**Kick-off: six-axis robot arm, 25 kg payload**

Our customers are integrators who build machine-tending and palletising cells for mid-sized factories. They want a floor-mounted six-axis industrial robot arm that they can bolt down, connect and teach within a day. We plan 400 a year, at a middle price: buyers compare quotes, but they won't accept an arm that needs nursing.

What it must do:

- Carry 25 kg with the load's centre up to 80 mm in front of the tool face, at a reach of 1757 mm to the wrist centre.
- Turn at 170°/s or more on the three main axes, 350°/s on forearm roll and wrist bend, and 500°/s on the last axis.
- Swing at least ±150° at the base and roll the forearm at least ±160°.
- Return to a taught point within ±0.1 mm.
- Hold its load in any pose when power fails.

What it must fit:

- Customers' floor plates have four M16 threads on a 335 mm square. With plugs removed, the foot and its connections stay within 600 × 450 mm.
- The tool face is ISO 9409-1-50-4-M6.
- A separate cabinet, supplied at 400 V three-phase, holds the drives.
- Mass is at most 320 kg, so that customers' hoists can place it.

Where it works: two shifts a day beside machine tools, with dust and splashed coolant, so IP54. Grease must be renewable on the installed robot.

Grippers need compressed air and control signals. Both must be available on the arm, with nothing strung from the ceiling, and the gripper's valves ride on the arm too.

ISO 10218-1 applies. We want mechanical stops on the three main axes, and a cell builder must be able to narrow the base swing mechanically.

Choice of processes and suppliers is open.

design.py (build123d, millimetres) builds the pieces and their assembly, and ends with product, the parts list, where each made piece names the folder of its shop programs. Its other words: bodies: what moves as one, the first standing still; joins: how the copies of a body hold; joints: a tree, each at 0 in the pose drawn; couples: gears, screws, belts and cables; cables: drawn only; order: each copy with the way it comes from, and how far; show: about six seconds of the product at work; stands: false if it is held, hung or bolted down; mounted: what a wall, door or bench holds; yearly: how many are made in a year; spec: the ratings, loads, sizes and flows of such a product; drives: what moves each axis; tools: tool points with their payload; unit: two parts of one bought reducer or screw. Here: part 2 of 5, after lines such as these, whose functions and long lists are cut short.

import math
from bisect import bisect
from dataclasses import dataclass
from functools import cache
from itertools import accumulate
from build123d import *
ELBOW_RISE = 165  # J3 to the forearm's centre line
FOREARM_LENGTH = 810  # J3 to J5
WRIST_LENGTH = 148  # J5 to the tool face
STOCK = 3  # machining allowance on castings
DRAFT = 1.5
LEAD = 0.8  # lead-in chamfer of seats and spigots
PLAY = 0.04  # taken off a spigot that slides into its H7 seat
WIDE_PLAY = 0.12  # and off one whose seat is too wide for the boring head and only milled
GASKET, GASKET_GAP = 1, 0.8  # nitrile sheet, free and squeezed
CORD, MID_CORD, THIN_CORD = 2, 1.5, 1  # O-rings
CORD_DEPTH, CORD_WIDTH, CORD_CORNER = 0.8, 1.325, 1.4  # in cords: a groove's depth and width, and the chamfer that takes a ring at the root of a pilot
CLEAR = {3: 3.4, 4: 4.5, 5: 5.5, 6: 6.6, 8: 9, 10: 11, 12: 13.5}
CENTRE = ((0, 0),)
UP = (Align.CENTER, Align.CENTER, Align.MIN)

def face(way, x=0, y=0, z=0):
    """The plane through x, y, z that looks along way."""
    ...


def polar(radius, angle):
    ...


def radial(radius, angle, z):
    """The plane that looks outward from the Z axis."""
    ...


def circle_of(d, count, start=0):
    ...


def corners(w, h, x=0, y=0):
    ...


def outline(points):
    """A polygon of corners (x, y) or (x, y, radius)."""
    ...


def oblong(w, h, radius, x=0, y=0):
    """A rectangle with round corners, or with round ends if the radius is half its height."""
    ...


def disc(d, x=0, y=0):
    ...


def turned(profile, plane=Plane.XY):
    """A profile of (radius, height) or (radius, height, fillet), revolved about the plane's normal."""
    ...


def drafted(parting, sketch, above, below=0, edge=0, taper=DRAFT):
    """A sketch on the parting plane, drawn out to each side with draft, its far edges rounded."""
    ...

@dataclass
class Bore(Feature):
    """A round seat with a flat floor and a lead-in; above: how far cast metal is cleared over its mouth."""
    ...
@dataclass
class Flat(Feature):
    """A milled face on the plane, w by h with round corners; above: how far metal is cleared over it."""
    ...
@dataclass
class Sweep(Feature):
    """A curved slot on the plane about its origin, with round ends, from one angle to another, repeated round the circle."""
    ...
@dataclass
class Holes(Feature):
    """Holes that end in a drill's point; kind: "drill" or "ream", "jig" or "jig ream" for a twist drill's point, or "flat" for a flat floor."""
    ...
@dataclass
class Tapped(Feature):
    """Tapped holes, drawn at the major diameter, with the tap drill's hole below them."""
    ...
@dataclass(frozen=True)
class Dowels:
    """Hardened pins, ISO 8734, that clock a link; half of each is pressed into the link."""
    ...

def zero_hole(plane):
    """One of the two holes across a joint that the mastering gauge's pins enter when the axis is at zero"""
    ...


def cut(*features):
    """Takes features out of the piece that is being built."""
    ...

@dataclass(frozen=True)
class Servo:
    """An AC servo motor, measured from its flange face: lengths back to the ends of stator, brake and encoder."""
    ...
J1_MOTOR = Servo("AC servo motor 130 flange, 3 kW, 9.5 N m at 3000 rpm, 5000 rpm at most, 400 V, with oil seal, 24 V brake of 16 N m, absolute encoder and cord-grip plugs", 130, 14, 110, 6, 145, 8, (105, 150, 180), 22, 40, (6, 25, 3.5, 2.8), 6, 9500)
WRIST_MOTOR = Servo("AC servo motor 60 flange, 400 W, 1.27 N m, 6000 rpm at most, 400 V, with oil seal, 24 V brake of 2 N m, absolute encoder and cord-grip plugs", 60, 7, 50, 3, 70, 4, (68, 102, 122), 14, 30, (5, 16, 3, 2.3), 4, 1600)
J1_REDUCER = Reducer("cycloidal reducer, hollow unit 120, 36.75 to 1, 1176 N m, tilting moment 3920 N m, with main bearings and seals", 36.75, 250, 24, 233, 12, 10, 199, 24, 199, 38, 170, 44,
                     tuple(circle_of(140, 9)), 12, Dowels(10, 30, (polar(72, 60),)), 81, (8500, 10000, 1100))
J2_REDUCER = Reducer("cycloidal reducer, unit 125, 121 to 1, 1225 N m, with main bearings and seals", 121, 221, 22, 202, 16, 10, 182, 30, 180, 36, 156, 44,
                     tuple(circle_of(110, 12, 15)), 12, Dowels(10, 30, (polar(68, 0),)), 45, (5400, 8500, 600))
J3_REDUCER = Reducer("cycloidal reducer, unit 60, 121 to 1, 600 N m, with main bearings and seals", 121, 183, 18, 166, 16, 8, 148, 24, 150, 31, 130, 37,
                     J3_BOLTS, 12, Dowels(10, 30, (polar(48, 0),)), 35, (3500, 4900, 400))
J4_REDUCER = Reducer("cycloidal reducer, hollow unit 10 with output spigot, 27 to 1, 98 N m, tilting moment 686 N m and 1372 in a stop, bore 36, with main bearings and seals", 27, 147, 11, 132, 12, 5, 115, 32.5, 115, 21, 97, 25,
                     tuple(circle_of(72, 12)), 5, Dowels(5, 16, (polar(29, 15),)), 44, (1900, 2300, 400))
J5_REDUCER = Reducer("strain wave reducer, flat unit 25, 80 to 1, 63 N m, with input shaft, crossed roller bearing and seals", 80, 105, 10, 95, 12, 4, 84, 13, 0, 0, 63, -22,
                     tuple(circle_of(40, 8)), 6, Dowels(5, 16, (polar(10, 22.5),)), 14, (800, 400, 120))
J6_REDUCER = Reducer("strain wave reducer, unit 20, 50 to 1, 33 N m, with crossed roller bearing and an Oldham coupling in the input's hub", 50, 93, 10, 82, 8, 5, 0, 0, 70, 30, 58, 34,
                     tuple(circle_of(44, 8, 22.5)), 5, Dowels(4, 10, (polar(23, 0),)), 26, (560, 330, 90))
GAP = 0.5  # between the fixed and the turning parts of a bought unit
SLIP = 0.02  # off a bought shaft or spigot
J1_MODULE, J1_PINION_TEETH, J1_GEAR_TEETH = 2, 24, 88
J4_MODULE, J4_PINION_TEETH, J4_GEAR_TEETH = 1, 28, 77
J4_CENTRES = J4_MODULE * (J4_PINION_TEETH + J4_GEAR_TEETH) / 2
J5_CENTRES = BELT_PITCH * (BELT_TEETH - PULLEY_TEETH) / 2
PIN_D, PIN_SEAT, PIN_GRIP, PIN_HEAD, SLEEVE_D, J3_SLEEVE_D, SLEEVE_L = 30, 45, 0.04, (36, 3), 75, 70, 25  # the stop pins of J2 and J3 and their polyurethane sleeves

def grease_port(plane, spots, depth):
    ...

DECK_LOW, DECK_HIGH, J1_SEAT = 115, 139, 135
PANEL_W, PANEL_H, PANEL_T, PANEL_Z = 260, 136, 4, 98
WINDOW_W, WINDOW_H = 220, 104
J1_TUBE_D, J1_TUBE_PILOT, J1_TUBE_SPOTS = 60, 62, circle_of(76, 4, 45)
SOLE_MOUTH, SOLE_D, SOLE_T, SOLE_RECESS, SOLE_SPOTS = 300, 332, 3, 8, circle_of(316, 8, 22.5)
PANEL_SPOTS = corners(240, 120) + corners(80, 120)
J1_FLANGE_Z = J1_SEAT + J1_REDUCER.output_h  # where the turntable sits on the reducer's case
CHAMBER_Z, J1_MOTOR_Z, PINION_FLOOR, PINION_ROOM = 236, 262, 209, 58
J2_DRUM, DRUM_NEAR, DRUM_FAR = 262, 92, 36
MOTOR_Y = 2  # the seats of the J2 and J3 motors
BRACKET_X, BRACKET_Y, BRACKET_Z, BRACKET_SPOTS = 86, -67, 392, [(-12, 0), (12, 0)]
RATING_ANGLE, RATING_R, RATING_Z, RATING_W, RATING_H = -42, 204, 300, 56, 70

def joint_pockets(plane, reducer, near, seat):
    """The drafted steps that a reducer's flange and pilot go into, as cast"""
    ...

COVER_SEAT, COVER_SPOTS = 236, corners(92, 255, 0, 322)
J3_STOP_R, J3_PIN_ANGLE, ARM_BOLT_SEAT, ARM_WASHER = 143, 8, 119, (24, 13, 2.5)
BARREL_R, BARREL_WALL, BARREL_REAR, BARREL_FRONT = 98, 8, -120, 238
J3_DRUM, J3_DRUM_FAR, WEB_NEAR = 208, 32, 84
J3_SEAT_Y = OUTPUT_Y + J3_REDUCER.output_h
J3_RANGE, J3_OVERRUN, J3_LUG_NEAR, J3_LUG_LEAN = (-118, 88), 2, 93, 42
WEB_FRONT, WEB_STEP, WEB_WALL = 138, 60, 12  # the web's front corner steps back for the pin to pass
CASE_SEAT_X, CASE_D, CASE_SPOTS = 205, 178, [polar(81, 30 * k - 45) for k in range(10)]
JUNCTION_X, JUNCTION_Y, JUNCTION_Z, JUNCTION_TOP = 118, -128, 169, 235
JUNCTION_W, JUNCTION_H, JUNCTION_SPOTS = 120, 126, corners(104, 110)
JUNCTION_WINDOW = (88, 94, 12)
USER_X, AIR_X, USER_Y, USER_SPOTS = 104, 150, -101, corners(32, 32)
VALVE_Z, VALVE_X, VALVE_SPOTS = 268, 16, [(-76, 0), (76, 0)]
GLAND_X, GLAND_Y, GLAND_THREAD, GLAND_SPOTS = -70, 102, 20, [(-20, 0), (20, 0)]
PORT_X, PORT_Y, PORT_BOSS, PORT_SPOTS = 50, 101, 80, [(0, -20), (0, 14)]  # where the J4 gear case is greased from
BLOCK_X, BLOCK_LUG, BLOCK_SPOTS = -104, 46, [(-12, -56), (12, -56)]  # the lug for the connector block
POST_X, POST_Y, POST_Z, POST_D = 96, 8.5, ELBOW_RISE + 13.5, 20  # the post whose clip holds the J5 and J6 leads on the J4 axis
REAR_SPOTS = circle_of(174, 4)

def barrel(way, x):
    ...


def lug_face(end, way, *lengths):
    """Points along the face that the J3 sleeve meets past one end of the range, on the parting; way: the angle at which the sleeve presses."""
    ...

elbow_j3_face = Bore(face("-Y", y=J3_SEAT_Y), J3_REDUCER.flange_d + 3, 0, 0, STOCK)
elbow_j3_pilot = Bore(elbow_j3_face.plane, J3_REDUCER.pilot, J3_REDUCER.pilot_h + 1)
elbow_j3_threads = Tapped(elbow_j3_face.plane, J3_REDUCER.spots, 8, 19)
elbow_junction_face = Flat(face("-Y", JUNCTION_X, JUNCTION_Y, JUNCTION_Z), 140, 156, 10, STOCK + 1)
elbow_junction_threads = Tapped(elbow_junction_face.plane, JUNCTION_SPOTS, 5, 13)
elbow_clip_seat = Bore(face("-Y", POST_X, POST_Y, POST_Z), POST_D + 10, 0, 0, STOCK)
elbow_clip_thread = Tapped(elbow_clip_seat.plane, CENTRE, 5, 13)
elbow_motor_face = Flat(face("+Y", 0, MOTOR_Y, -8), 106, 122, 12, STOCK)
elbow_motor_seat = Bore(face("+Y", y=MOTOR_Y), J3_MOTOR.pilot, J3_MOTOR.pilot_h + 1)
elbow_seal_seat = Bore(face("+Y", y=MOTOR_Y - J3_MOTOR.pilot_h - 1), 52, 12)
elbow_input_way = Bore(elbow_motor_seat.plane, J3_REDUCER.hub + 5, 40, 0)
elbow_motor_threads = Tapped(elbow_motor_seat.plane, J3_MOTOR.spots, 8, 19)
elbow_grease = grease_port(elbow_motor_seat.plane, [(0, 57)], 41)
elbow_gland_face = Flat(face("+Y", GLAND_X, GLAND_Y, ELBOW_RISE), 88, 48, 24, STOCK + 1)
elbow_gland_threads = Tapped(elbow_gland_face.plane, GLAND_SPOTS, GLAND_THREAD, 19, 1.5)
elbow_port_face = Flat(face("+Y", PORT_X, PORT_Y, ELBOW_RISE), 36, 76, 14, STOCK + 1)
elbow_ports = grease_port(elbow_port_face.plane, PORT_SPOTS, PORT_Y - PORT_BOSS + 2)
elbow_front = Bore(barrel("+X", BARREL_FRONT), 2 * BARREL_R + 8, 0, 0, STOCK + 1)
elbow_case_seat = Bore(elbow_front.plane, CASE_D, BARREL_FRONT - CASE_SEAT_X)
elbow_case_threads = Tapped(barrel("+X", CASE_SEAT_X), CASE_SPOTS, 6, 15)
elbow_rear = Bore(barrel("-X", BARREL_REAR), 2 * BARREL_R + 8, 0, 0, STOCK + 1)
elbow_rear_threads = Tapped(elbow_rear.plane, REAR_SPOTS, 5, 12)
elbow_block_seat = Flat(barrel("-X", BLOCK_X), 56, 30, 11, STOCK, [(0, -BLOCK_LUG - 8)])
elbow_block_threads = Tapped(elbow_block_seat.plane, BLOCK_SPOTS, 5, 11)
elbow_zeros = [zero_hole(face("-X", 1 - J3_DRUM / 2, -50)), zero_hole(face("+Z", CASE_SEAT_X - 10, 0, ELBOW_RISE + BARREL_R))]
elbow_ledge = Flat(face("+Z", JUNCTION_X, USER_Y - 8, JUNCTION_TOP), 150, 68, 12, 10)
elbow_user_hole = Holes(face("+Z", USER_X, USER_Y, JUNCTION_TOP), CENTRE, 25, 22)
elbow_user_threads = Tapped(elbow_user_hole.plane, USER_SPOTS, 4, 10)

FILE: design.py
elbow_air_thread = Tapped(face("+Z", AIR_X, USER_Y, JUNCTION_TOP), CENTRE, 16, 22, 1)
elbow_valve_seats = Flat(face("+Z", VALVE_X, 0, VALVE_Z), 40, 50, 12, STOCK + 1, VALVE_SPOTS)
elbow_valve_threads = Tapped(elbow_valve_seats.plane, VALVE_SPOTS, 6, 15)


@cache
def elbow_body():
    parting, axis = face("-Y"), barrel("+X", 0)
    rear_tip, rear_root = lug_face(J3_RANGE[0], J3_LUG_LEAN, -15, 30)
    front_root, front_tip = lug_face(J3_RANGE[1], J3_PIN_ANGLE + J3_RANGE[1] + J3_OVERRUN, -60, 26)
    with BuildPart() as elbow:
        add(turned([(0, BARREL_REAR - STOCK), (BARREL_R - 2, BARREL_REAR - STOCK), (BARREL_R, -80), (BARREL_R, 195), (BARREL_R - 2, BARREL_FRONT + STOCK), (0, BARREL_FRONT + STOCK)], axis))
        add(drafted(parting, outline([(-98, -10), (94, -10, 20), (WEB_FRONT, 30, 15), (WEB_FRONT, ELBOW_RISE), (-98, ELBOW_RISE)]), WEB_NEAR, J3_DRUM_FAR - 4, edge=6))
        extrude(face("-Y", y=-WEB_STEP) * outline([front_root, front_tip, (front_tip[0], -20), (front_root[0], -20)]).moved(Pos(0, 4)), WEB_NEAR, mode=Mode.SUBTRACT)  # the step
        add(drafted(parting, outline([front_root, (*front_tip, 6), (front_tip[0], front_tip[1] + 12, 6), (WEB_FRONT + 4, JUNCTION_Z - 55), (front_root[0], JUNCTION_Z - 55)]), J3_LUG_NEAR, edge=2))  # front stop lug
        add(drafted(parting, outline([(*rear_tip, 6), rear_root, (rear_root[0], ELBOW_RISE - 20), (rear_tip[0], ELBOW_RISE - 20)]), J3_LUG_NEAR, edge=2))  # rear stop lug
        add(drafted(parting, outline([(84, -16), (222, 88), (84, 110)]), 20, 20, edge=6, taper=5))  # gusset
        add(drafted(parting, disc(J3_DRUM), DRUM_NEAR, J3_DRUM_FAR, edge=4))
        add(drafted(parting, oblong(JUNCTION_W + 9, JUNCTION_H + 16, 12, JUNCTION_X, JUNCTION_Z + 3), STOCK - JUNCTION_Y))
        add(drafted(face("+Y", GLAND_X, 60, ELBOW_RISE), oblong(84, 44, 22), GLAND_Y + STOCK - 60, taper=3))
        add(drafted(face("+Y", PORT_X, PORT_BOSS, ELBOW_RISE), oblong(30, 68, 14, 0, -3), PORT_Y + STOCK - PORT_BOSS, taper=3))
        add([drafted(parting, oblong(28, 30, 4, VALVE_X + x, VALVE_Z + STOCK - 15), 16, 16, edge=3) for x, _ in VALVE_SPOTS])
        add(joint_pockets(parting, J3_REDUCER, DRUM_NEAR, -J3_SEAT_Y), mode=Mode.SUBTRACT)
        add(drafted(face("-Y", y=J3_DRUM_FAR + 1), outline([(-80, -40, 30), (-40, -84, 40), (40, -84, 40), (80, -40, 30), (80, 57, 14), (-80, 57, 14)]), J3_DRUM_FAR + 1 - MOTOR_Y - STOCK, taper=3), mode=Mode.SUBTRACT)
    return elbow.part


@cache
def elbow_room():
    """The barrel's hollow, with the web's pocket, the keyhole that the J4 drive goes through and the junction box's window"""
    inner, axis, ring = BARREL_R - BARREL_WALL, barrel("+X", 0), CASE_SEAT_X + STOCK
    with BuildPart() as notch:
        extrude(barrel("+X", 170) * disc(2 * inner - 1), ring - 170)
        extrude(barrel("+X", 170) * oblong(86, 100, 5, 0, -60), ring - 170, mode=Mode.INTERSECT)
    with BuildPart() as room:
        front = WEB_FRONT - WEB_WALL
        for near, low in ((WEB_STEP, [(-86, 24), (front - 12, 24, 6), (front, 36, 10)]), (WEB_NEAR, [(-86, 24), (0, 24), (0, 70), (front, 70, 10)])):
            with BuildSketch(mode=Mode.PRIVATE) as web:
                add(outline([*low, (front, 130, 10), (-86, 130, 10)]))
                Circle(J3_DRUM / 2 - 2, mode=Mode.SUBTRACT)
                fillet(web.vertices().sort_by_distance((0, 0, 0))[:2], 4)
            extrude(face("-Y", y=-6) * web.face(), near - WEB_WALL - 6, dir=(0, -1, 0))
        add(turned([(0, BARREL_REAR - 10), (78, BARREL_REAR - 10), (78, BARREL_REAR + 18, 6), (inner, BARREL_REAR + 34, 6), (inner, 178, 4), (68, 184, 4), (68, ring),
                    (CASE_D / 2 - STOCK, ring), (CASE_D / 2 - STOCK, BARREL_FRONT + 10), (0, BARREL_FRONT + 10)], axis))
        add(notch.part)
        extrude(face("-Y", JUNCTION_X, -50, JUNCTION_Z) * oblong(*JUNCTION_WINDOW), 90)
        extrude(face("-Y", y=-34) * disc(J3_DRUM - 4), WEB_NEAR, mode=Mode.SUBTRACT)  # the wall round the J3 reducer
        extrude(face("+Y", PORT_X, PORT_BOSS, ELBOW_RISE) * oblong(24, 58, 11, 0, -3), BARREL_WALL + 6, mode=Mode.SUBTRACT)  # boss for the grease ports
        extrude(barrel("+X", BLOCK_X - STOCK) * oblong(44, 60, 8, 0, BLOCK_LUG + 30), 20, mode=Mode.SUBTRACT)  # lug for the connector block
        extrude(elbow_clip_seat.plane.offset(STOCK) * disc(POST_D), -BARREL_R, taper=-2 * DRAFT, mode=Mode.SUBTRACT)  # post for the cable clip
    return room.part


def make_elbow_housing():
    with BuildPart() as elbow:
        add(elbow_body())
        add(elbow_room(), mode=Mode.SUBTRACT)
        cut(elbow_j3_face, elbow_junction_face, elbow_motor_face, elbow_gland_face, elbow_port_face, elbow_front, elbow_rear, elbow_block_seat, elbow_clip_seat, elbow_valve_seats)
        cut(elbow_j3_pilot, elbow_motor_seat, elbow_case_seat, elbow_ledge)
        cut(elbow_seal_seat)
        cut(elbow_input_way, elbow_j3_threads, elbow_junction_threads, elbow_motor_threads, elbow_grease, elbow_gland_threads, elbow_case_threads, elbow_rear_threads,
            elbow_user_hole, elbow_user_threads, elbow_air_thread, elbow_valve_threads, elbow_ports, elbow_block_threads, elbow_clip_thread, *elbow_zeros)
    return elbow.part


# ---------------------------------------------------------------- elbow rear cover: origin in the middle of its sealing face
REAR_COVER_R, REAR_COVER_H, REAR_COVER_LAND, REAR_COVER_SEAT = BARREL_R - 2, 42, 78, 10

rear_cover_land = Bore(face("-Z"), 2 * REAR_COVER_R + 8, 0, 0, STOCK + 1)
rear_cover_sinks = Bore(face("+Z", z=REAR_COVER_SEAT), 26, 0, 0, 30, circle_of(2 * REAR_COVER_R - 4, len(REAR_SPOTS)))
rear_cover_holes = Holes(rear_cover_sinks.plane, REAR_SPOTS, CLEAR[5], REAR_COVER_SEAT + STOCK + 1)


@cache
def rear_cover_body():
    return turned([(0, -STOCK), (REAR_COVER_R, -STOCK), (REAR_COVER_R - 3, REAR_COVER_H - 4, 32), (0, REAR_COVER_H)])


@cache
def rear_cover_room():
    return turned([(0, -STOCK - 1), (REAR_COVER_LAND, -STOCK - 1), (REAR_COVER_LAND - 2, REAR_COVER_H - 10, 18), (0, REAR_COVER_H - 6)])


def make_elbow_rear_cover():
    with BuildPart() as cover:
        add(rear_cover_body())
        add(rear_cover_room(), mode=Mode.SUBTRACT)
        cut(rear_cover_land, rear_cover_sinks)
        cut(rear_cover_holes)
    return cover.part


# ---------------------------------------------------------------- forearm: origin on J5
ROLL_FLANGE_X, ROLL_FLANGE_D, ROLL_FLANGE_T = 254, 190, 16  # where the forearm begins, from J3
FORE_REAR = ROLL_FLANGE_X - FOREARM_LENGTH
NECK_R, NECK_BORE, RIB = 53, 86, 14
FORE_R, FORE_HALF, FORE_SPAN = 63, 86, 325  # the box: its round ends, half its width, and between the ends' centres
FORK_HALF, FORK_DEPTH = 59, 110
FORE_FLOOR, FORE_POCKET_R = 72, 53.5
FORE_SPIGOT, FORE_BOLTS = 100, circle_of(162, 12, 15)
FORE_DOWELS, FORE_CLIP = Dowels(6, 16, (polar(81, -90),)), (-219, -15)
SIDE_SPOTS = [(FORE_R - 5, 0), (5 - FORE_R - FORE_SPAN, 0), *corners(145, 2 * FORE_R - 10, -FORE_SPAN / 2)]
TRUNNION_PILOT, TRUNNION_SPOTS = 56, circle_of(74, 6)
MOTOR_PLATE_SPOTS = corners(56, 84)


def flank(side, y):
    return face(side + "Y", y=y if side == "+" else -y)


fore_rear = Bore(face("-X", FORE_REAR), ROLL_FLANGE_D + 8, 0, 0, 2 * STOCK + 1)
fore_seat = Bore(fore_rear.plane, FORE_SPIGOT, 6, CORD_CORNER * MID_CORD)
fore_bolt_holes = Holes(fore_rear.plane, FORE_BOLTS, CLEAR[8], ROLL_FLANGE_T + 6)
fore_dowel = FORE_DOWELS.mates(fore_rear.plane)
fore_bolt_seats = Sweep(face("+X", FORE_REAR + ROLL_FLANGE_T), 103, 70, 25, 65, 6, 4)
fore_sides = {side: Flat(flank(side, FORE_HALF), FORE_SPAN + 2 * FORE_R + 6, 2 * FORE_R + 20, 10, 2 * STOCK, [(-FORE_SPAN / 2, 0)]) for side in "+-"}
fore_pockets = {side: Flat(flank(side, FORE_FLOOR), FORE_SPAN + 2 * FORE_POCKET_R, 2 * FORE_POCKET_R, FORE_POCKET_R, FORE_HALF - FORE_FLOOR, [(-FORE_SPAN / 2, 0)]) for side in "+-"}
fore_cover_threads = {side: Tapped(flank(side, FORE_HALF), SIDE_SPOTS, 4, 10) for side in "+-"}
fore_reducer_seat = Bore(flank("+", FORE_FLOOR), J5_REDUCER.pilot, 15, CORD_CORNER * MID_CORD)
fore_reducer_threads = Tapped(fore_reducer_seat.plane, J5_REDUCER.spots, 4, 15)
fore_plate_threads = Tapped(face("+Y", -J5_CENTRES, FORE_FLOOR), MOTOR_PLATE_SPOTS, 5, 13)
fore_trunnion_seat = Bore(flank("-", FORE_FLOOR), TRUNNION_PILOT, 15, CORD_CORNER * CORD)
fore_trunnion_threads = Tapped(fore_trunnion_seat.plane, TRUNNION_SPOTS, 5, 15)
fore_clip_thread = Tapped(fore_trunnion_seat.plane, [FORE_CLIP], 5, 12)
fore_zero = zero_hole(face("-Z", 0, -FORK_HALF - 8, -FORE_R))


@cache
def forearm_body():
    parting, flange, rim = face("+Z"), FORE_REAR + ROLL_FLANGE_T, ROLL_FLANGE_D / 2
    with BuildPart() as box:
        extrude(face("-Y") * oblong(FORE_SPAN + 2 * FORE_R, 2 * FORE_R, FORE_R, -FORE_SPAN / 2), FORE_HALF + STOCK, both=True)
        for way in (1, -1):  # the fork's slot opens out from the parting
            extrude(parting * oblong(2 * FORK_DEPTH, 2 * FORK_HALF, 8), way * (FORE_R + 1), taper=-DRAFT, mode=Mode.SUBTRACT)
    with BuildPart() as forearm:
        add(box.part)
        add(turned([(0, FORE_REAR - STOCK), (rim, FORE_REAR - STOCK), (rim, flange + 1), (NECK_R + 3, flange + 3, 6), (NECK_R, -440), (NECK_R, -340), (0, -340)], face("+X")))
        add(drafted(parting, outline([(flange - 4, rim - 2), (flange - 4, 2 - rim), (-370, 8 - FORE_HALF), (-370, FORE_HALF - 8)]), RIB / 2, RIB / 2, edge=4, taper=3))  # side ribs
        with BuildPart() as fin:  # top and bottom ribs
            add(drafted(parting, oblong(260, RIB + 5, 2, flange + 115), rim, rim))
            extrude(face("-Y") * outline([(flange - 4, rim - 2), (flange - 4, 2 - rim), (-330, 2 - FORE_R), (-330, FORE_R - 2)]), RIB, both=True, mode=Mode.INTERSECT)
    return forearm.part


@cache
def forearm_room():
    """The neck's bore, the motor room with its windows, the side pockets and the tines' holes, as cast"""
    pocket = FORE_POCKET_R - 2.5
    with BuildPart() as room:
        extrude(face("-Y") * outline([(-FORK_DEPTH - 11, -55, 8), (-FORK_DEPTH - 11, 55, 8), (-FORE_SPAN - 54, 55, 50), (-FORE_SPAN - 54, -55, 50)]), FORE_FLOOR - 9, both=True)
        fillet(room.faces().filter_by(Axis.Y).edges(), 6)
        extrude(face("+X", FORE_REAR - 10) * disc(NECK_BORE), -FORE_REAR - FORE_SPAN)
        for side in "+-":
            extrude(flank(side, FORE_FLOOR + STOCK) * oblong(FORE_SPAN + 2 * pocket, 2 * pocket, pocket, -FORE_SPAN / 2), 25)
            extrude(flank(side, 50) * oblong(76, 68, 8, -J5_CENTRES), 25)
            extrude(flank(side, 50) * oblong(110, 68, 30, -290), 25)
        extrude(flank("+", FORK_HALF - 2) * disc(J5_REDUCER.pilot - 2 * STOCK), 22)
        extrude(flank("-", FORK_HALF - 2) * disc(TRUNNION_PILOT - 2 * STOCK), 22)
    return room.part


def make_forearm():
    with BuildPart() as forearm:
        add(forearm_body())
        add(forearm_room(), mode=Mode.SUBTRACT)
        cut(fore_rear, fore_bolt_seats, *fore_sides.values())
        cut(fore_seat, fore_bolt_holes, fore_dowel, fore_zero, *fore_pockets.values())
        cut(fore_reducer_seat, fore_trunnion_seat, fore_reducer_threads, fore_trunnion_threads, fore_clip_thread, fore_plate_threads, *fore_cover_threads.values())
    return forearm.part


# ---------------------------------------------------------------- forearm cover: origin on J5, in its sealing face
SIDE_COVER_H, SIDE_COVER_SKIRT, SIDE_COVER_TOP_R, SIDE_COVER_LAND, SIDE_COVER_SEAT = 24, 8, 45, 52, 6

side_cover_land = Flat(face("-Z"), FORE_SPAN + 2 * FORE_R + 10, 2 * FORE_R + 10, 10, STOCK + 1, [(-FORE_SPAN / 2, 0)])
side_cover_sinks = Holes(face("+Z", z=SIDE_COVER_SEAT), SIDE_SPOTS, 11, 0, "flat", 12)
side_cover_holes = Holes(side_cover_sinks.plane, SIDE_SPOTS, CLEAR[4], SIDE_COVER_SEAT + STOCK + 1)


def pan(levels):
    """A pan with round ends through (height, radius) levels."""
    return Solid.make_loft([(face("+Z", z=z) * oblong(FORE_SPAN + 2 * r, 2 * r, r, -FORE_SPAN / 2)).outer_wire() for z, r in levels], ruled=True)


@cache
def side_cover_body():
    return pan([(-STOCK, FORE_R), (SIDE_COVER_SKIRT, FORE_R - 0.5), (SIDE_COVER_H - 2, SIDE_COVER_TOP_R + 4), (SIDE_COVER_H, SIDE_COVER_TOP_R)])


@cache
def side_cover_room():
    return pan([(-STOCK - 1, SIDE_COVER_LAND), (SIDE_COVER_SKIRT + 2, SIDE_COVER_LAND - 3), (SIDE_COVER_H - 6, SIDE_COVER_TOP_R), (SIDE_COVER_H - 4, SIDE_COVER_TOP_R - 3)])


def make_forearm_cover():
    with BuildPart() as cover:
        add(side_cover_body())
        add(side_cover_room(), mode=Mode.SUBTRACT)
        cut(side_cover_land, side_cover_sinks)
        cut(side_cover_holes)
    return cover.part


# ---------------------------------------------------------------- wrist housing: origin on J5, x toward the tool
WRIST_HALF, WRIST_H, WRIST_BACK_R, WRIST_FRONT = 56, 114, 92, 98
J6_SEAT, J5_OUTPUT_Y = 72, FORE_FLOOR + J5_REDUCER.output_h
WRIST_BEARING, WRIST_BEARING_Y, WRIST_BOLT_SEAT, WRIST_ROOM_Y = (50, 65, 7), -43, 43, (-39, 37)
BEARING_SEAT_GRIP = 0.02  # N7 for the outer ring, which turns with the wrist; the inner ring slides on the trunnion
HATCH_X, HATCH_Z, HATCH, HATCH_T, HATCH_WINDOW, HATCH_SPOTS = -27, 54, (86, 102, 6), 2, (70, 72, 11), corners(70, 90)  # the J6 motor's plugs are reached through it
WRIST_CLIP, WRIST_CLIP_Z = (-30, 29.5), 33
NOSE_SPOTS = corners(92, 94)

wrist_front = Flat(face("+X", WRIST_FRONT), 2 * WRIST_HALF + 10, WRIST_H + 10, 10, 2 * STOCK)
wrist_seat = Bore(wrist_front.plane, J6_REDUCER.flange_d, WRIST_FRONT - J6_SEAT)
wrist_reducer_threads = Tapped(face("+X", J6_SEAT), J6_REDUCER.spots, 5, 12)
wrist_nose_threads = Tapped(wrist_front.plane, NOSE_SPOTS, 4, 11)
wrist_output_seat = Bore(flank("+", WRIST_HALF), J5_REDUCER.output, WRIST_HALF - J5_OUTPUT_Y)
wrist_output_holes = Holes(flank("+", J5_OUTPUT_Y), J5_REDUCER.output_spots, CLEAR[6], 15)
wrist_output_sinks = Holes(face("-Y", y=WRIST_BOLT_SEAT), J5_REDUCER.output_spots, 11, 0, "flat", 8)
wrist_bearing_seat = Bore(flank("-", WRIST_HALF), WRIST_BEARING[1] - BEARING_SEAT_GRIP, WRIST_HALF + WRIST_BEARING_Y)
wrist_bearing_way = Bore(wrist_bearing_seat.plane, 61, 17, 0)
wrist_dowel = J5_REDUCER.dowels.holes(flank("+", J5_OUTPUT_Y))
wrist_hatch_seat = Flat(face("+Z", HATCH_X, 0, HATCH_Z), 2 * HATCH[0] + 4, 2 * WRIST_HALF + 24, 11, 5, [(-HATCH[0] / 2, 0)])
wrist_window = Flat(face("+Z", HATCH_X, 0, WRIST_CLIP_Z), *HATCH_WINDOW, HATCH_Z - WRIST_CLIP_Z)  # its floor is the seat of the cable clip
wrist_hatch_threads = Tapped(wrist_hatch_seat.plane, HATCH_SPOTS, 4, 9)
wrist_clip_thread = Tapped(face("+Z", z=WRIST_CLIP_Z), [WRIST_CLIP], 4, 12)
wrist_zeros = [zero_hole(face("-Z", x, y, -WRIST_H / 2)) for x, y in ((0, 9 - WRIST_HALF), (WRIST_FRONT - 13, 0))]


@cache
def wrist_body():
    with BuildSketch() as side:
        Circle(WRIST_BACK_R)
        Rectangle(WRIST_FRONT + 15, WRIST_H, align=(Align.MIN, Align.CENTER))
        Rectangle(3 * WRIST_FRONT, WRIST_H, mode=Mode.INTERSECT)
        fillet(side.vertices().sort_by(Axis.X)[:2], 10)
    with BuildPart() as wrist:
        add(drafted(face("-Y"), side.face(), WRIST_HALF, WRIST_HALF, edge=5, taper=1.2))
        split(bisect_by=face("-X", WRIST_FRONT + STOCK))
    return wrist.part


@cache
def wrist_room():
    """The motor room, its square mouth and the cable way, as cast"""
    near, far = WRIST_ROOM_Y
    with BuildPart() as room:
        extrude(face("-Y", y=far) * outline([(54, -48, 8), (54, 48, 8), (-71, 48, 10), (-94, 0, 80), (-71, -48, 10)]), far - near)
        fillet(room.faces().filter_by(Axis.Y).edges(), 4)
        extrude(face("+Z", *WRIST_CLIP, WRIST_CLIP_Z + STOCK) * oblong(16, 24, 5, 0, 5.5), -13, mode=Mode.SUBTRACT)  # ledge for the cable clip
        extrude(face("+X", 40) * oblong(64, 64, 5), J6_SEAT + STOCK - 40)
        extrude(face("+X", J6_SEAT + STOCK) * disc(J6_REDUCER.flange_d - 2 * STOCK), 35)
        extrude(flank("-", 30) * disc(wrist_bearing_way.d - 2 * STOCK), 30)
    return room.part


def make_wrist_housing():
    with BuildPart() as wrist:
        add(wrist_body())
        add(wrist_room(), mode=Mode.SUBTRACT)
        cut(wrist_front, wrist_hatch_seat, wrist_output_seat, wrist_output_sinks, wrist_bearing_seat)
        cut(wrist_seat, wrist_window, wrist_output_holes, wrist_dowel, wrist_bearing_way)
        cut(wrist_reducer_threads, wrist_nose_threads, wrist_hatch_threads, wrist_clip_thread, *wrist_zeros)
    return wrist.part


# ---------------------------------------------------------------- gears: case-hardened, 20 degree involute teeth
BACKLASH = 0.05  # off each tooth's thickness, in modules
EDGE = 0.5  # edge break of turned pieces
J1_GEAR_Z, J1_GEAR_T, J1_GEAR_BORE, J1_GEAR_SEAT, J1_GEAR_SPOTS = 215, 16, 76, 9, circle_of(94, 6)
J4_SEAT_X, J4_MOTOR_X, J4_INPUT_END, J4_INPUT_D = 217, 145, 39.5, 54
J4_GEAR_T, J4_GEAR_WEB, J4_GEAR_BORE, J4_GEAR_SPOTS = 11, 8, 36, circle_of(45, 6)

j1_gear_recess = Bore(face("+Z", z=J1_GEAR_T), 108, J1_GEAR_T - J1_GEAR_SEAT, EDGE)
j1_gear_holes = Holes(face("+Z", z=J1_GEAR_SEAT), J1_GEAR_SPOTS, CLEAR[6], J1_GEAR_SEAT + 1)
j4_gear_holes = Holes(face("-Z"), J4_GEAR_SPOTS, CLEAR[4], J4_GEAR_WEB + 1)


@dataclass(frozen=True)
class Pinion:
    """A keyed pinion, measured from the motor shaft's shoulder."""
    motor: Servo
    module: float
    teeth: int
    hub: float
    hub_l: float
    length: float
    washer: float
    washer_t: float

    @property
    def washer_seat(self):
        return self.motor.shaft_l - self.motor.shoulder + 1


J1_PINION = Pinion(J1_MOTOR, J1_MODULE, J1_PINION_TEETH, 38, 23, 41, 28, 3)
J4_PINION = Pinion(WRIST_MOTOR, J4_MODULE, J4_PINION_TEETH, 24, 19, 32, 19, 2)


def gear_outline(module, teeth):
    pressure, pitch = math.radians(20), module * teeth / 2
    base, root, tip = pitch * math.cos(pressure), pitch - 1.25 * module, pitch + module
    involute = lambda angle: math.tan(angle) - angle
    half = lambda r: math.degrees((math.pi / 2 - BACKLASH) / teeth + involute(pressure) - involute(math.acos(min(base / r, 1))))
    radii, edges = [root + (tip - root) * k / 6 for k in range(7)], []
    for turn in (360 * k / teeth for k in range(teeth)):
        rise, fall = ([Vector(polar(r, turn + side * half(r))) for r in radii] for side in (-1, 1))
        edges += [Edge.make_spline(rise), Edge.make_three_point_arc(rise[-1], polar(tip, turn), fall[-1]), Edge.make_spline(fall[::-1]),
                  Edge.make_three_point_arc(fall[0], polar(root, turn + 180 / teeth), polar(root, turn + 360 / teeth - half(root)))]
    return Face(Wire(edges))


def keyed_bore(motor):
    """The section of a hub's bore with its keyway, DIN 6885"""
    with BuildSketch() as bore:
        Circle(motor.shaft / 2)
        Rectangle(motor.shaft / 2 + motor.key[3], motor.key[0], align=(Align.MIN, Align.CENTER))
    return bore.face()


def pinion(sizes):
    with BuildPart() as gear:
        add(turned([(0, 0), (sizes.hub / 2 - EDGE, 0), (sizes.hub / 2, EDGE), (sizes.hub / 2, sizes.hub_l), (0, sizes.hub_l)]))
        extrude(face("+Z", z=sizes.hub_l) * gear_outline(sizes.module, sizes.teeth), sizes.length - sizes.hub_l)
        extrude(keyed_bore(sizes.motor), sizes.length, mode=Mode.SUBTRACT)
        cut(Bore(face("-Z"), sizes.motor.shaft, 2, EDGE), Bore(face("+Z", z=sizes.length), sizes.washer + 1, sizes.length - sizes.washer_seat, EDGE))
    return gear.part


def washer(outside, bore, thickness):
    with BuildPart() as ring:
        Cylinder(outside / 2, thickness, align=UP)
        Hole(bore / 2)
    return ring.part


def make_j1_pinion():
    return pinion(J1_PINION)


def make_j4_pinion():
    return pinion(J4_PINION)


def make_j1_pinion_washer():
    return washer(J1_PINION.washer, CLEAR[J1_MOTOR.end_screw], J1_PINION.washer_t)


def make_j4_pinion_washer():
    return washer(J4_PINION.washer, CLEAR[WRIST_MOTOR.end_screw], J4_PINION.washer_t)


def make_j1_gear():
    with BuildPart() as gear:
        extrude(gear_outline(J1_MODULE, J1_GEAR_TEETH), J1_GEAR_T)
        cut(Bore(face("-Z"), J1_GEAR_BORE, J1_GEAR_T), j1_gear_recess, j1_gear_holes)
    return gear.part


def make_j4_gear():
    with BuildPart() as gear:
        extrude(gear_outline(J4_MODULE, J4_GEAR_TEETH), J4_GEAR_T)
        cut(Bore(face("-Z"), J4_GEAR_BORE, J4_GEAR_T, EDGE), Bore(face("+Z", z=J4_GEAR_T), J4_INPUT_D, J4_GEAR_T - J4_GEAR_WEB, EDGE), j4_gear_holes)
    return gear.part


# ---------------------------------------------------------------- turned pieces: profiles of (radius, height), from the lower face to the upper
def rim(d, low, high, below=EDGE, above=EDGE):
    """One step of a profile, its corners broken; a negative break opens a bore."""
    r = d / 2
    return ([(r - below, low), (r, low + abs(below))] if below else [(r, low)]) + ([(r, high - abs(above)), (r - above, high)] if above else [(r, high)])


def ring_of(outside, inside):
    return turned(outside + inside[::-1])


def cord_groove(d, z):
    """The groove for an O-ring in a pilot's rim."""
    return washer(d + 2, d - 2 * CORD_DEPTH * CORD, CORD_WIDTH * CORD).moved(Pos(0, 0, z - CORD_WIDTH * CORD / 2))


def face_groove(plane, bore, cord):
    return washer(bore + (1 + CORD_WIDTH) * cord, bore + (1 - CORD_WIDTH) * cord, 2 * cord).moved(Location(plane.offset(-CORD_DEPTH * cord)))


J1_TUBE_FLANGE, J1_TUBE_FLANGE_T, J1_TUBE_BORE, J1_TUBE_L = 88, 5, 50, CHAMBER_Z + 14 - DECK_LOW
J1_TUBE_OUTSIDE = rim(J1_TUBE_FLANGE, -J1_TUBE_FLANGE_T, 0) + rim(J1_TUBE_PILOT - PLAY, 0, J1_SEAT - DECK_LOW, 0) + rim(J1_TUBE_D, J1_SEAT - DECK_LOW, J1_TUBE_L, 0, 1.5)
J1_TUBE_INSIDE = rim(J1_TUBE_BORE, -J1_TUBE_FLANGE_T, J1_TUBE_L, -LEAD, -2)
j1_tube_holes = Holes(face("-Z", z=-J1_TUBE_FLANGE_T), J1_TUBE_SPOTS, CLEAR[5], J1_TUBE_FLANGE_T + 1)


def make_j1_cable_tube():
    with BuildPart() as tube:
        add(ring_of(J1_TUBE_OUTSIDE, J1_TUBE_INSIDE))
        cut(j1_tube_holes)
    return tube.part

CASE_FLANGE_T, CASE_REAR, CASE_BODY, CASE_FLOOR, CASE_CORD_Z = J4_SEAT_X - CASE_SEAT_X, J4_MOTOR_X - CASE_SEAT_X, 172, -43, 7
J4_TUBE_D, J4_TUBE_BORE, J4_TUBE_COLLAR, J4_SEAL = 32, 26, 38, (32, 45, 7)
CASE_OUTSIDE = rim(CASE_BODY, CASE_REAR, 0, EDGE, 0) + rim(CASE_D - WIDE_PLAY, 0, CASE_FLANGE_T, LEAD)
CASE_INSIDE = rim(J4_TUBE_D + 3, CASE_REAR, CASE_FLOOR - J4_SEAL[2], -EDGE, 0) + rim(J4_SEAL[1], CASE_FLOOR - J4_SEAL[2], CASE_FLOOR, 0, -LEAD) + rim(J4_REDUCER.pilot, CASE_FLOOR, CASE_FLANGE_T, 0, -CORD_CORNER * CORD)
case_relief = Sweep(face("-Z"), 83, 40, 130, 410, -CASE_REAR)  # leaves a lobe for the motor
case_motor_seat = Bore(face("-Z", 0, -J4_CENTRES, CASE_REAR), WRIST_MOTOR.pilot, 38, CORD_CORNER * THIN_CORD)
case_motor_threads = Tapped(case_motor_seat.plane, WRIST_MOTOR.spots, 4, 11)
case_ports = grease_port(face("-Z", z=CASE_REAR), [polar(46, -57), polar(46, 18)], CASE_FLOOR - CASE_REAR + 2)  # fresh grease goes in at one and the old comes out at the other
case_holes = Holes(face("+Z", z=CASE_FLANGE_T), CASE_SPOTS, CLEAR[6], CASE_FLANGE_T + 1)
case_reducer_threads = Tapped(case_holes.plane, J4_REDUCER.spots, 5, CASE_FLANGE_T + 2)


def make_j4_gear_case():
    with BuildPart() as case:
        add(ring_of(CASE_OUTSIDE, CASE_INSIDE))
        add(cord_groove(CASE_D, CASE_CORD_Z), mode=Mode.SUBTRACT)
        cut(case_relief, case_motor_seat)
        cut(case_motor_threads, case_ports, case_holes, case_reducer_threads)
    return case.part


J4_OUTPUT_X = J4_SEAT_X + J4_REDUCER.output_h
ROLL_RECESS, ROLL_T, ROLL_SPIGOT_H, ROLL_SCREW_SEAT = 3, ROLL_FLANGE_X - J4_OUTPUT_X, 5, 5
ROLL_TOP = ROLL_T + ROLL_SPIGOT_H
ROLL_PLAY = 0.08  # added to the recess, so that the J4 output and its dowel go in together
ROLL_OUTSIDE = rim(ROLL_FLANGE_D, -ROLL_RECESS, ROLL_T, 1, 1) + rim(FORE_SPIGOT - PLAY, ROLL_T, ROLL_TOP, 0)
ROLL_INSIDE = rim(J4_REDUCER.output + ROLL_PLAY, -ROLL_RECESS, 0, -EDGE, 0) + rim(J4_TUBE_D, 0, ROLL_TOP, 0, -EDGE)
roll_sinks = Holes(face("+Z", z=ROLL_TOP), J4_REDUCER.output_spots, 10, ROLL_TOP - ROLL_SCREW_SEAT, "flat")
roll_holes = Holes(face("+Z", z=ROLL_SCREW_SEAT), J4_REDUCER.output_spots, CLEAR[5], ROLL_SCREW_SEAT + 1)
roll_threads = Tapped(face("+Z", z=ROLL_T), FORE_BOLTS, 8, ROLL_T + ROLL_RECESS + 3)
roll_dowels = [J4_REDUCER.dowels.holes(face("-Z"), "jig ream"), FORE_DOWELS.holes(face("+Z", z=ROLL_T), "jig ream")]
roll_zero = zero_hole(radial(ROLL_FLANGE_D / 2, 90, (ROLL_T - ROLL_RECESS) / 2))


def make_transition_flange():
    with BuildPart() as flange:
        add(ring_of(ROLL_OUTSIDE, ROLL_INSIDE))
        cut(roll_sinks, roll_holes, roll_threads, *roll_dowels, roll_zero)
    return flange.part


J4_COLLAR_T, J4_TUBE_L = 3, J4_OUTPUT_X + ROLL_TOP - J4_MOTOR_X - 2
J4_TUBE_OUTSIDE = rim(J4_TUBE_COLLAR, -J4_COLLAR_T, 0) + rim(J4_TUBE_D - PLAY, 0, J4_TUBE_L, 0, 1)
J4_TUBE_INSIDE = rim(J4_TUBE_BORE, -J4_COLLAR_T, J4_TUBE_L, -1.5, -EDGE)


def make_j4_cable_tube():
    with BuildPart() as tube:
        add(ring_of(J4_TUBE_OUTSIDE, J4_TUBE_INSIDE))
    return tube.part


TRUNNION_FLANGE, TRUNNION_T, TRUNNION_BORE, TRUNNION_L = 84, 5, 40, FORE_FLOOR + WRIST_BEARING_Y
TRUNNION_FLOAT, TRUNNION_D = 0.3, WRIST_BEARING[0] - SLIP  # the bearing centres it on J5 before its screws are tightened
TRUNNION_OUTSIDE = rim(TRUNNION_FLANGE, -TRUNNION_T, 0) + rim(TRUNNION_PILOT - TRUNNION_FLOAT, 0, FORE_FLOOR - FORK_HALF, 0) + rim(TRUNNION_D, FORE_FLOOR - FORK_HALF, TRUNNION_L, 0, LEAD)
TRUNNION_INSIDE = rim(TRUNNION_BORE, -TRUNNION_T, TRUNNION_L, -LEAD, -LEAD)
trunnion_holes = Holes(face("-Z", z=-TRUNNION_T), TRUNNION_SPOTS, CLEAR[5], TRUNNION_T + 1)
trunnion_jacks = Tapped(trunnion_holes.plane, circle_of(74, 2, 90), 5, TRUNNION_T + 2)  # two of its screws draw it out by these


def make_trunnion():
    with BuildPart() as trunnion:
        add(ring_of(TRUNNION_OUTSIDE, TRUNNION_INSIDE))
        cut(trunnion_holes, trunnion_jacks)
    return trunnion.part


# the adapter's spigot centres the motor on the reducer's case; its rim lies loose in the wrist
ADAPTER_T, ADAPTER_SPIGOT, ADAPTER_SPIGOT_H, ADAPTER_RING = 10, J6_REDUCER.output + 2 * GAP - SLIP, 3, (54, MID_CORD)
ADAPTER_TOP = ADAPTER_T + ADAPTER_SPIGOT_H
ADAPTER_OUTSIDE = rim(J6_REDUCER.flange_d - 0.4, 0, ADAPTER_T) + rim(ADAPTER_SPIGOT, ADAPTER_T, ADAPTER_TOP, 0, 0.3)
ADAPTER_INSIDE = rim(WRIST_MOTOR.pilot, 0, ADAPTER_TOP, -0.3, -EDGE)
adapter_holes = Holes(face("+Z", z=ADAPTER_T), J6_REDUCER.spots, CLEAR[5], ADAPTER_T + 1)
adapter_threads = Tapped(adapter_holes.plane, WRIST_MOTOR.spots, 4, ADAPTER_T + 2)


def make_j6_adapter():
    with BuildPart() as adapter:
        add(ring_of(ADAPTER_OUTSIDE, ADAPTER_INSIDE))
        add(face_groove(face("-Z"), *ADAPTER_RING), mode=Mode.SUBTRACT)
        cut(adapter_holes, adapter_threads)
    return adapter.part


PIN_TOP = SLEEVE_L + PIN_HEAD[1]
PIN_OUTSIDE = rim(PIN_D + PIN_GRIP, -PIN_SEAT, SLEEVE_L, 1, 0) + rim(PIN_HEAD[0], SLEEVE_L, PIN_TOP)
pin_thread = Tapped(face("+Z", z=PIN_TOP), CENTRE, 10, 20)  # a puller draws a struck pin by it
pin_vent = Holes(pin_thread.plane, CENTRE, pin_thread.drill, PIN_TOP + PIN_SEAT + 1)


def make_stop_pin():
    with BuildPart() as pin:
        add(turned([(0, -PIN_SEAT), *PIN_OUTSIDE, (0, PIN_TOP)]))
        cut(pin_vent)
        cut(pin_thread)
    return pin.part


NOSE_T, NOSE_D, NOSE_L, NOSE_SCREW_SEAT, NOSE_SEAL = 8, 80, 35, 3.5, (60, 72, 8)
NOSE_PLATE = (2 * WRIST_HALF, WRIST_H - 2, 5)
nose_pilot = Bore(face("-Z"), J6_REDUCER.nose, NOSE_L + 1)  # centres the seal on the reducer
nose_seal_seat = Bore(face("+Z", z=NOSE_L), NOSE_SEAL[1], NOSE_SEAL[2], EDGE)
nose_sinks = Holes(face("+Z", z=NOSE_T), NOSE_SPOTS, 8, NOSE_T - NOSE_SCREW_SEAT, "flat")
nose_holes = Holes(face("+Z", z=NOSE_SCREW_SEAT), NOSE_SPOTS, CLEAR[4], NOSE_SCREW_SEAT + 1)


def make_wrist_nose():
    with BuildPart() as nose:
        extrude(oblong(*NOSE_PLATE), NOSE_T)
        Cylinder(NOSE_D / 2, NOSE_L, align=UP)
        cut(nose_pilot, nose_seal_seat, nose_sinks, nose_holes)
    return nose.part


# the tool face is ISO 9409-1-50-4-M6
J6_OUTPUT_X, J6_PILOT = J6_SEAT + ADAPTER_T + J6_REDUCER.output_h, 28
TOOL_L, TOOL_RIM, TOOL_RIM_H, TOOL_RECESS, TOOL_RECESS_H, TOOL_PCD, TOOL_SCREW_SEAT = WRIST_LENGTH - J6_OUTPUT_X, 63, 13, 31.5, 6, 50, 18
TOOL_OUTSIDE = rim(J6_PILOT - PLAY, -3, 0, EDGE, 0) + rim(NOSE_SEAL[0], 0, TOOL_L - TOOL_RIM_H, 1.5, 0) + rim(TOOL_RIM, TOOL_L - TOOL_RIM_H, TOOL_L, EDGE, 1)
TOOL_INSIDE = [(0, -3), (0, TOOL_L - TOOL_RECESS_H)] + rim(TOOL_RECESS, TOOL_L - TOOL_RECESS_H, TOOL_L, 0, -EDGE)
tool_sinks = Holes(face("+Z", z=TOOL_L), J6_REDUCER.output_spots, 9, TOOL_L - TOOL_SCREW_SEAT, "flat")
tool_holes = Holes(face("+Z", z=TOOL_SCREW_SEAT), J6_REDUCER.output_spots, CLEAR[5], TOOL_SCREW_SEAT + 1)
tool_threads = Tapped(tool_sinks.plane, circle_of(TOOL_PCD, 4, 45), 6, 10)
tool_dowel = Holes(tool_sinks.plane, [(0, TOOL_PCD / 2)], 6, 8, "ream")
tool_back_dowel = J6_REDUCER.dowels.holes(face("-Z"), "jig ream")
tool_zero = zero_hole(radial(TOOL_RIM / 2, -90, TOOL_L - TOOL_RIM_H / 2))


def make_tool_flange():
    with BuildPart() as flange:
        add(ring_of(TOOL_OUTSIDE, TOOL_INSIDE))
        cut(tool_sinks, tool_holes, tool_threads, tool_dowel, tool_back_dowel, tool_zero)
    return flange.part


# ---------------------------------------------------------------- flat pieces: the underside on z = 0
# the sockets are bulkhead housings of size 16 B; they stand upright, far enough apart for the plugs' levers and a finger
SOCKET_SPOTS, SOCKET_WINDOW, SOCKET_SCREWS = [(-10, 0), (-90, 0)], (36, 86, 3), corners(32, 103)
BOARD_AT, BOARD_SIZE, BOARD_T, BOARD_SPOTS, STANDOFF = (59, -21), (92, 56), 1.6, corners(84, 48), 10
BATTERY_AT, BATTERY_D, BATTERY_SPOTS, PANEL_AIR, PANEL_EARTH = (80, 30), 32, [(-24, 0), (24, 0)], (32, 32), (-50, -18)
HARNESS_AT, HARNESS_SPOTS = (-50, 43), [(0, -14), (0, -32)]  # the bracket that the harness is clamped to
JUNCTION_T, CONDUIT_AT, CONDUIT_D, CONDUIT_THREAD, FRAME_AT = 4, (9, -11), 40, 40, (0, -4)
FRAME_SPOTS = corners(74, 60, *FRAME_AT)
VALVE_PLATE = (176, 60, 8)
MOTOR_PLATE, MOTOR_PLATE_T, MOTOR_PLATE_TRAVEL = (78, 98, 6), 5, 6
RATING_T = 1


def shifted(spots, *centres):
    return [(x + cx, y + cy) for cx, cy in centres for x, y in spots]


panel_top = face("+Z", z=PANEL_T)
panel_threads = [Tapped(panel_top, [*shifted(SOCKET_SCREWS, *SOCKET_SPOTS), PANEL_EARTH], 4, PANEL_T + 2), Tapped(panel_top, shifted(BOARD_SPOTS, BOARD_AT) + shifted(BATTERY_SPOTS, BATTERY_AT), 3, PANEL_T + 2),
                 Tapped(panel_top, shifted(HARNESS_SPOTS, HARNESS_AT), 5, PANEL_T + 2), Tapped(panel_top, [PANEL_AIR], 16, PANEL_T + 2, 1)]
motor_plate_threads = Tapped(face("+Z", z=MOTOR_PLATE_T), WRIST_MOTOR.spots, 4, MOTOR_PLATE_T + 2)


def plate(shape, thickness, spots=(), d=0, windows=(), threads=()):
    """A flat piece with round holes at the spots, windows and tapped holes."""
    with BuildPart() as flat:
        with BuildSketch():
            add(shape)
            for opening in [*windows, *(disc(d, *spot) for spot in spots)]:
                add(opening, mode=Mode.SUBTRACT)
        extrude(amount=thickness)
        if threads:
            cut(*threads)
    return flat.part


def make_connector_panel():
    return plate(oblong(PANEL_W, PANEL_H, 6), PANEL_T, PANEL_SPOTS, CLEAR[5], [*(oblong(*SOCKET_WINDOW, *spot) for spot in SOCKET_SPOTS), disc(BATTERY_D + 0.5, *BATTERY_AT)], panel_threads)


def make_panel_gasket():
    return plate(oblong(PANEL_W, PANEL_H, 6), GASKET, PANEL_SPOTS, CLEAR[5], [oblong(WINDOW_W, WINDOW_H, 10)])


def make_sole_plate():
    return plate(disc(SOLE_D), SOLE_T, SOLE_SPOTS, CLEAR[5])


def make_sole_gasket():
    return plate(disc(SOLE_D), GASKET, SOLE_SPOTS, CLEAR[5], [disc(SOLE_MOUTH + 2)])


def make_wrist_hatch():
    return plate(oblong(*HATCH), HATCH_T, HATCH_SPOTS, CLEAR[4])


def make_hatch_gasket():
    return plate(oblong(*HATCH), GASKET, HATCH_SPOTS, CLEAR[4], [oblong(*HATCH_WINDOW)])


def make_junction_cover():
    return plate(oblong(JUNCTION_W, JUNCTION_H, 8), JUNCTION_T, JUNCTION_SPOTS, CLEAR[5], [disc(CONDUIT_THREAD + 0.5, *CONDUIT_AT), *(disc(CLEAR[4], *spot) for spot in FRAME_SPOTS)])


def make_junction_gasket():
    return plate(oblong(JUNCTION_W, JUNCTION_H, 8), GASKET, JUNCTION_SPOTS, CLEAR[5], [oblong(*JUNCTION_WINDOW)])


def make_rear_gasket():
    return plate(disc(2 * REAR_COVER_R - 1), GASKET, REAR_SPOTS, CLEAR[5], [disc(2 * REAR_COVER_LAND)])


def make_forearm_gasket():
    inner, outer = (oblong(FORE_SPAN + 2 * r, 2 * r, r, -FORE_SPAN / 2) for r in (FORE_POCKET_R, FORE_R - 0.5))
    return plate(outer, GASKET, SIDE_SPOTS, CLEAR[4], [inner])


def make_nose_gasket():
    return plate(oblong(*NOSE_PLATE), GASKET, NOSE_SPOTS, CLEAR[4], [disc(J6_REDUCER.flange_d + 2)])


def make_valve_plate():
    return plate(oblong(*VALVE_PLATE[:2], 4), VALVE_PLATE[2], VALVE_SPOTS, CLEAR[6])


def make_motor_plate():
    slots = [oblong(CLEAR[5] + MOTOR_PLATE_TRAVEL, CLEAR[5], CLEAR[5] / 2, *spot) for spot in MOTOR_PLATE_SPOTS]  # the belt is tensioned along them
    return plate(oblong(*MOTOR_PLATE), MOTOR_PLATE_T, CENTRE, WRIST_MOTOR.pilot + 0.3, slots, [motor_plate_threads])


def make_rating_plate():
    return plate(oblong(RATING_W, RATING_H, 3), RATING_T)


def make_encoder_board():
    return plate(oblong(*BOARD_SIZE, 2), BOARD_T, BOARD_SPOTS, 3.2)


# ---------------------------------------------------------------- bent pieces: the inside of the middle part on z = 0, the legs bent down
@dataclass(frozen=True)
class Strip:
    """A bent strip along y; each end is (y of its corner, angle, length of its leg)."""
    width: float
    t: float
    ends: tuple

    def leg(self, k):
        """The plane of a leg's inside, its origin in the corner."""
        y, angle, _ = self.ends[k]
        return Plane((0, y, 0), x_dir=(1, 0, 0), z_dir=(0, *polar(1, 90 - angle if k else 90 + angle)))

    def solid(self):
        sides = []
        for k, way in enumerate((-1, 1)):
            y, angle, length = self.ends[k]
            tip = [self.leg(k).from_local_coords((0, way * length, h)) for h in (0, self.t)]
            bend = [(y, 0, self.t), *((p.Y, p.Z) for p in tip), (y + way * self.t * math.tan(math.radians(angle / 2)), self.t, 2 * self.t)]
            sides += (bend if angle else [(y, 0), (y, self.t)])[::way]
        return Solid.extrude(face("+X", -self.width / 2) * outline(sides), (self.width, 0, 0))


COVER_LEG, COVER_HORN_R, NOTCH_GAP, NOTCH_R, NOTCH_FLARE = 70, 13, 8, 16, 14
ARM_COVER = Strip(116, 2, ((160, 22, COVER_LEG), (515, 19, COVER_LEG)))
TRIM_T, TRIM_LIP, TRIM_SPAN = 1.2, 5, 80
BRACKET, BRACKET_HOLE = Strip(56, 3, ((-24, 0, 0), (50, 20, 72))), 42
HARNESS_BRACKET = Strip(30, 3, ((-42, 0, 0), (0, 90, 104)))

cover_ends = [Location(ARM_COVER.leg(k)) * Rot(0, 0, 180 * (1 - k)) for k in range(2)]
harness_thread = Tapped(HARNESS_BRACKET.leg(1).offset(HARNESS_BRACKET.t), [(0, 93)], 6, HARNESS_BRACKET.t + 2)


def cover_end():
    """An end of the arm cover, from its bend outward: two round horns."""
    half, flare = ARM_COVER.width / 2, math.radians(NOTCH_FLARE)
    apex = NOTCH_GAP - NOTCH_R * (1 / math.sin(flare) - 1)
    side = [(half, apex - 10), (half, COVER_LEG, COVER_HORN_R), ((COVER_LEG - apex) * math.tan(flare), COVER_LEG, COVER_HORN_R)]
    return outline([*side, (0, apex, NOTCH_R), *((-x, *rest) for x, *rest in side[::-1])])


def cover_scrap():
    return oblong(ARM_COVER.width + 10, COVER_LEG, 1, 0, COVER_LEG / 2 + NOTCH_GAP / 2) - cover_end()


def make_arm_cover():
    with BuildPart() as cover:
        add(ARM_COVER.solid())
        for end in cover_ends:
            extrude(end * cover_scrap(), 5, both=True, mode=Mode.SUBTRACT)
        cut(Holes(face("+Z", z=ARM_COVER.t), COVER_SPOTS, CLEAR[8], ARM_COVER.t))
    return cover.part


@cache
def make_edge_trim():
    with BuildPart() as trim:
        with BuildSketch(Plane.XY.offset(-TRIM_T)):
            add(offset(cover_end(), TRIM_T, mode=Mode.PRIVATE))
            add(offset(cover_end(), -TRIM_LIP, mode=Mode.PRIVATE), mode=Mode.SUBTRACT)
            Rectangle(TRIM_SPAN, 2 * COVER_LEG, align=(Align.CENTER, Align.MIN), mode=Mode.INTERSECT)
        extrude(amount=ARM_COVER.t + 2 * TRIM_T)
        extrude(cover_end(), ARM_COVER.t, mode=Mode.SUBTRACT)
    return trim.part


def make_harness_bracket():
    with BuildPart() as bracket:
        add(HARNESS_BRACKET.solid())
        cut(Holes(face("+Z", z=HARNESS_BRACKET.t), HARNESS_SPOTS, CLEAR[5], HARNESS_BRACKET.t), harness_thread)
    return bracket.part


def make_conduit_bracket():
    with BuildPart() as bracket:
        add(BRACKET.solid())
        extrude(BRACKET.leg(1) * disc(CONDUIT_THREAD + 0.5, 0, BRACKET_HOLE), 5, both=True, mode=Mode.SUBTRACT)
        cut(Holes(face("+Z", z=BRACKET.t), [(y, x) for x, y in BRACKET_SPOTS], CLEAR[6], BRACKET.t))
    return bracket.part


# ---------------------------------------------------------------- servo motors: the flange face on z = 0, the shaft along +z
def servo_section(motor):
    """The body's section, its corners relieved for the flange screws."""
    reach = motor.spots[0][0] - motor.screw - 1 + 20
    with BuildSketch() as section:
        Rectangle(motor.side, motor.side)
        with Locations(corners(2 * reach, 2 * reach)):
            RectangleRounded(40, 40, motor.screw + 1, mode=Mode.SUBTRACT)
    return section.face()


def motor_plug(mouth, d):
    """An angled plug on its neck, open for the cable."""
    with BuildPart() as plug:
        extrude(mouth * disc(d), -30 - d / 2)
        extrude(face("+Y", mouth.origin.X - 30, mouth.origin.Y, mouth.origin.Z) * disc(d - 4), 22)
        cut(Bore(mouth, d / 2, 10, 0))
    return plug.part


@cache
def make_stator(motor):
    length, journal = motor.lengths[0], motor.shaft + 6
    with BuildPart() as stator:
        extrude(oblong(motor.side, motor.side, motor.side / 12), -motor.flange)
        extrude(servo_section(motor), -length)
        add(turned([(0, 0), *rim(motor.pilot - SLIP, 0, motor.pilot_h, 0), (0, motor.pilot_h)]))
        cut(Bore(face("-Z", z=-length), motor.side / 2 + 2 * GAP, length - motor.flange - 4, 0), Holes(face("+Z"), motor.spots, CLEAR[motor.screw], motor.flange, "flat"))
        Hole(journal / 2 + 0.05)
    return stator.part


@cache
def make_rotor(motor):
    stator, brake, encoder = motor.lengths
    journal, disc_z = motor.shaft + 6, -(stator + brake) / 2
    with BuildPart() as rotor:
        add(turned([(0, 8 - encoder), *rim(8, 8 - encoder, 4 - brake, 0, 0), *rim(journal, 4 - brake, disc_z - 3, 0, 0), *rim(0.6 * motor.side, disc_z - 3, disc_z + 3, 0, 0), *rim(journal, disc_z + 3, GAP - stator, 0, 0),
                    *rim(motor.side / 2, GAP - stator, -motor.flange - 4 - GAP, 0, 0), *rim(journal, -motor.flange - 4 - GAP, motor.shoulder, 0, 0), *rim(motor.shaft - SLIP, motor.shoulder, motor.shaft_l, 0), (0, motor.shaft_l)]))
        extrude(motor.key_seat * oblong(motor.key[1], motor.key[0], motor.key[0] / 2), motor.key[0], mode=Mode.SUBTRACT)
        cut(motor.end_thread)
    return rotor.part


@cache
def make_brake(motor):
    stator, brake, _ = motor.lengths
    with BuildPart() as housing:
        extrude(face("-Z", z=-stator) * servo_section(motor), brake - stator)
        if motor.side >= 100:
            add(motor_plug(motor.plugs[0], 26))
        extrude(face("+Z", z=-(stator + brake) / 2) * disc(0.6 * motor.side + 2 * GAP), 3 + GAP, both=True, mode=Mode.SUBTRACT)
        Hole(motor.shaft / 2 + 3.05)
    return housing.part


@cache
def make_encoder(motor):
    _, brake, encoder = motor.lengths
    with BuildPart() as cap:
        add(turned([(0, -encoder), (0.4 * motor.side, -encoder, 4), (0.4 * motor.side, -brake), (4 + GAP, -brake), (4 + GAP, 7 - encoder), (0, 7 - encoder)]))
        if motor.side >= 100:
            add(motor_plug(motor.plugs[1], 20))
        else:
            for mouth in motor.plugs:
                extrude(mouth * oblong(14, 18, 3), -7)
                cut(Bore(mouth, 8, 5, 0))
    return cap.part


@cache
def make_key(motor):
    with BuildPart() as key:
        extrude(oblong(motor.key[1], motor.key[0], motor.key[0] / 2), motor.key[0])
    return key.part


# ---------------------------------------------------------------- reducers: the flange's seat on z = 0
@dataclass(frozen=True)
class Race:
    """The main bearing of a reducer: rows of balls, or one of crossed rollers, between case and output."""
    radius: float
    size: float
    levels: tuple
    crossed: bool = False

    def solids(self):
        r, half = self.radius, 0.73 * self.size
        return [turned([(r - half, z), (r, z - half), (r + half, z), (r, z + half)]) if self.crossed else Solid.make_torus(r, 0.51 * self.size, face("+Z", z=z)) for z in self.levels]


RACE_SIZES = {J1_REDUCER: (11, (-15, 28)), J2_REDUCER: (10, (-21, 26)), J3_REDUCER: (7, (-17, 24)), J4_REDUCER: (6, (-24, 14)), J5_REDUCER: (5, (-7,), True), J6_REDUCER: (4, (22,), True)}
RACES = {reducer: Race(reducer.output / 2 + GAP / 2, *sizes) for reducer, sizes in RACE_SIZES.items()}
MAIN_AXES = (J1_REDUCER, J2_REDUCER, J3_REDUCER)
CORD_Z, J6_CASE_RING = -5, (62, THIN_CORD)  # O-rings on the pilots of the main axes' reducers and under the J6 case
# bore and cord of the O-ring in each output's face: inside the screws where it keeps grease in, outside them where it keeps water out
OUTPUT_RINGS = {J1_REDUCER: (118, CORD), J2_REDUCER: (78, CORD), J3_REDUCER: (58, CORD), J4_REDUCER: (84, MID_CORD), J5_REDUCER: (53, MID_CORD), J6_REDUCER: (32, MID_CORD)}
J1_OUTPUT_BORE, J1_INPUT_FLANGE, J1_INPUT_COLLAR, J4_INPUT_COLLAR, INPUT_END_Y = 66, 110, 90, 50, -91
SEAL_WASHER = (11, 6.7, 1)  # under the input screws of J2 and J3: it keeps the grease out of the screw's hole and the keyway

j1_input_threads = Tapped(face("-Z", z=J1_FLANGE_Z - J1_GEAR_Z), J1_GEAR_SPOTS, 6, 11)
j4_input_threads = Tapped(face("-Z", z=-J4_INPUT_END), J4_GEAR_SPOTS, 4, 5.5)
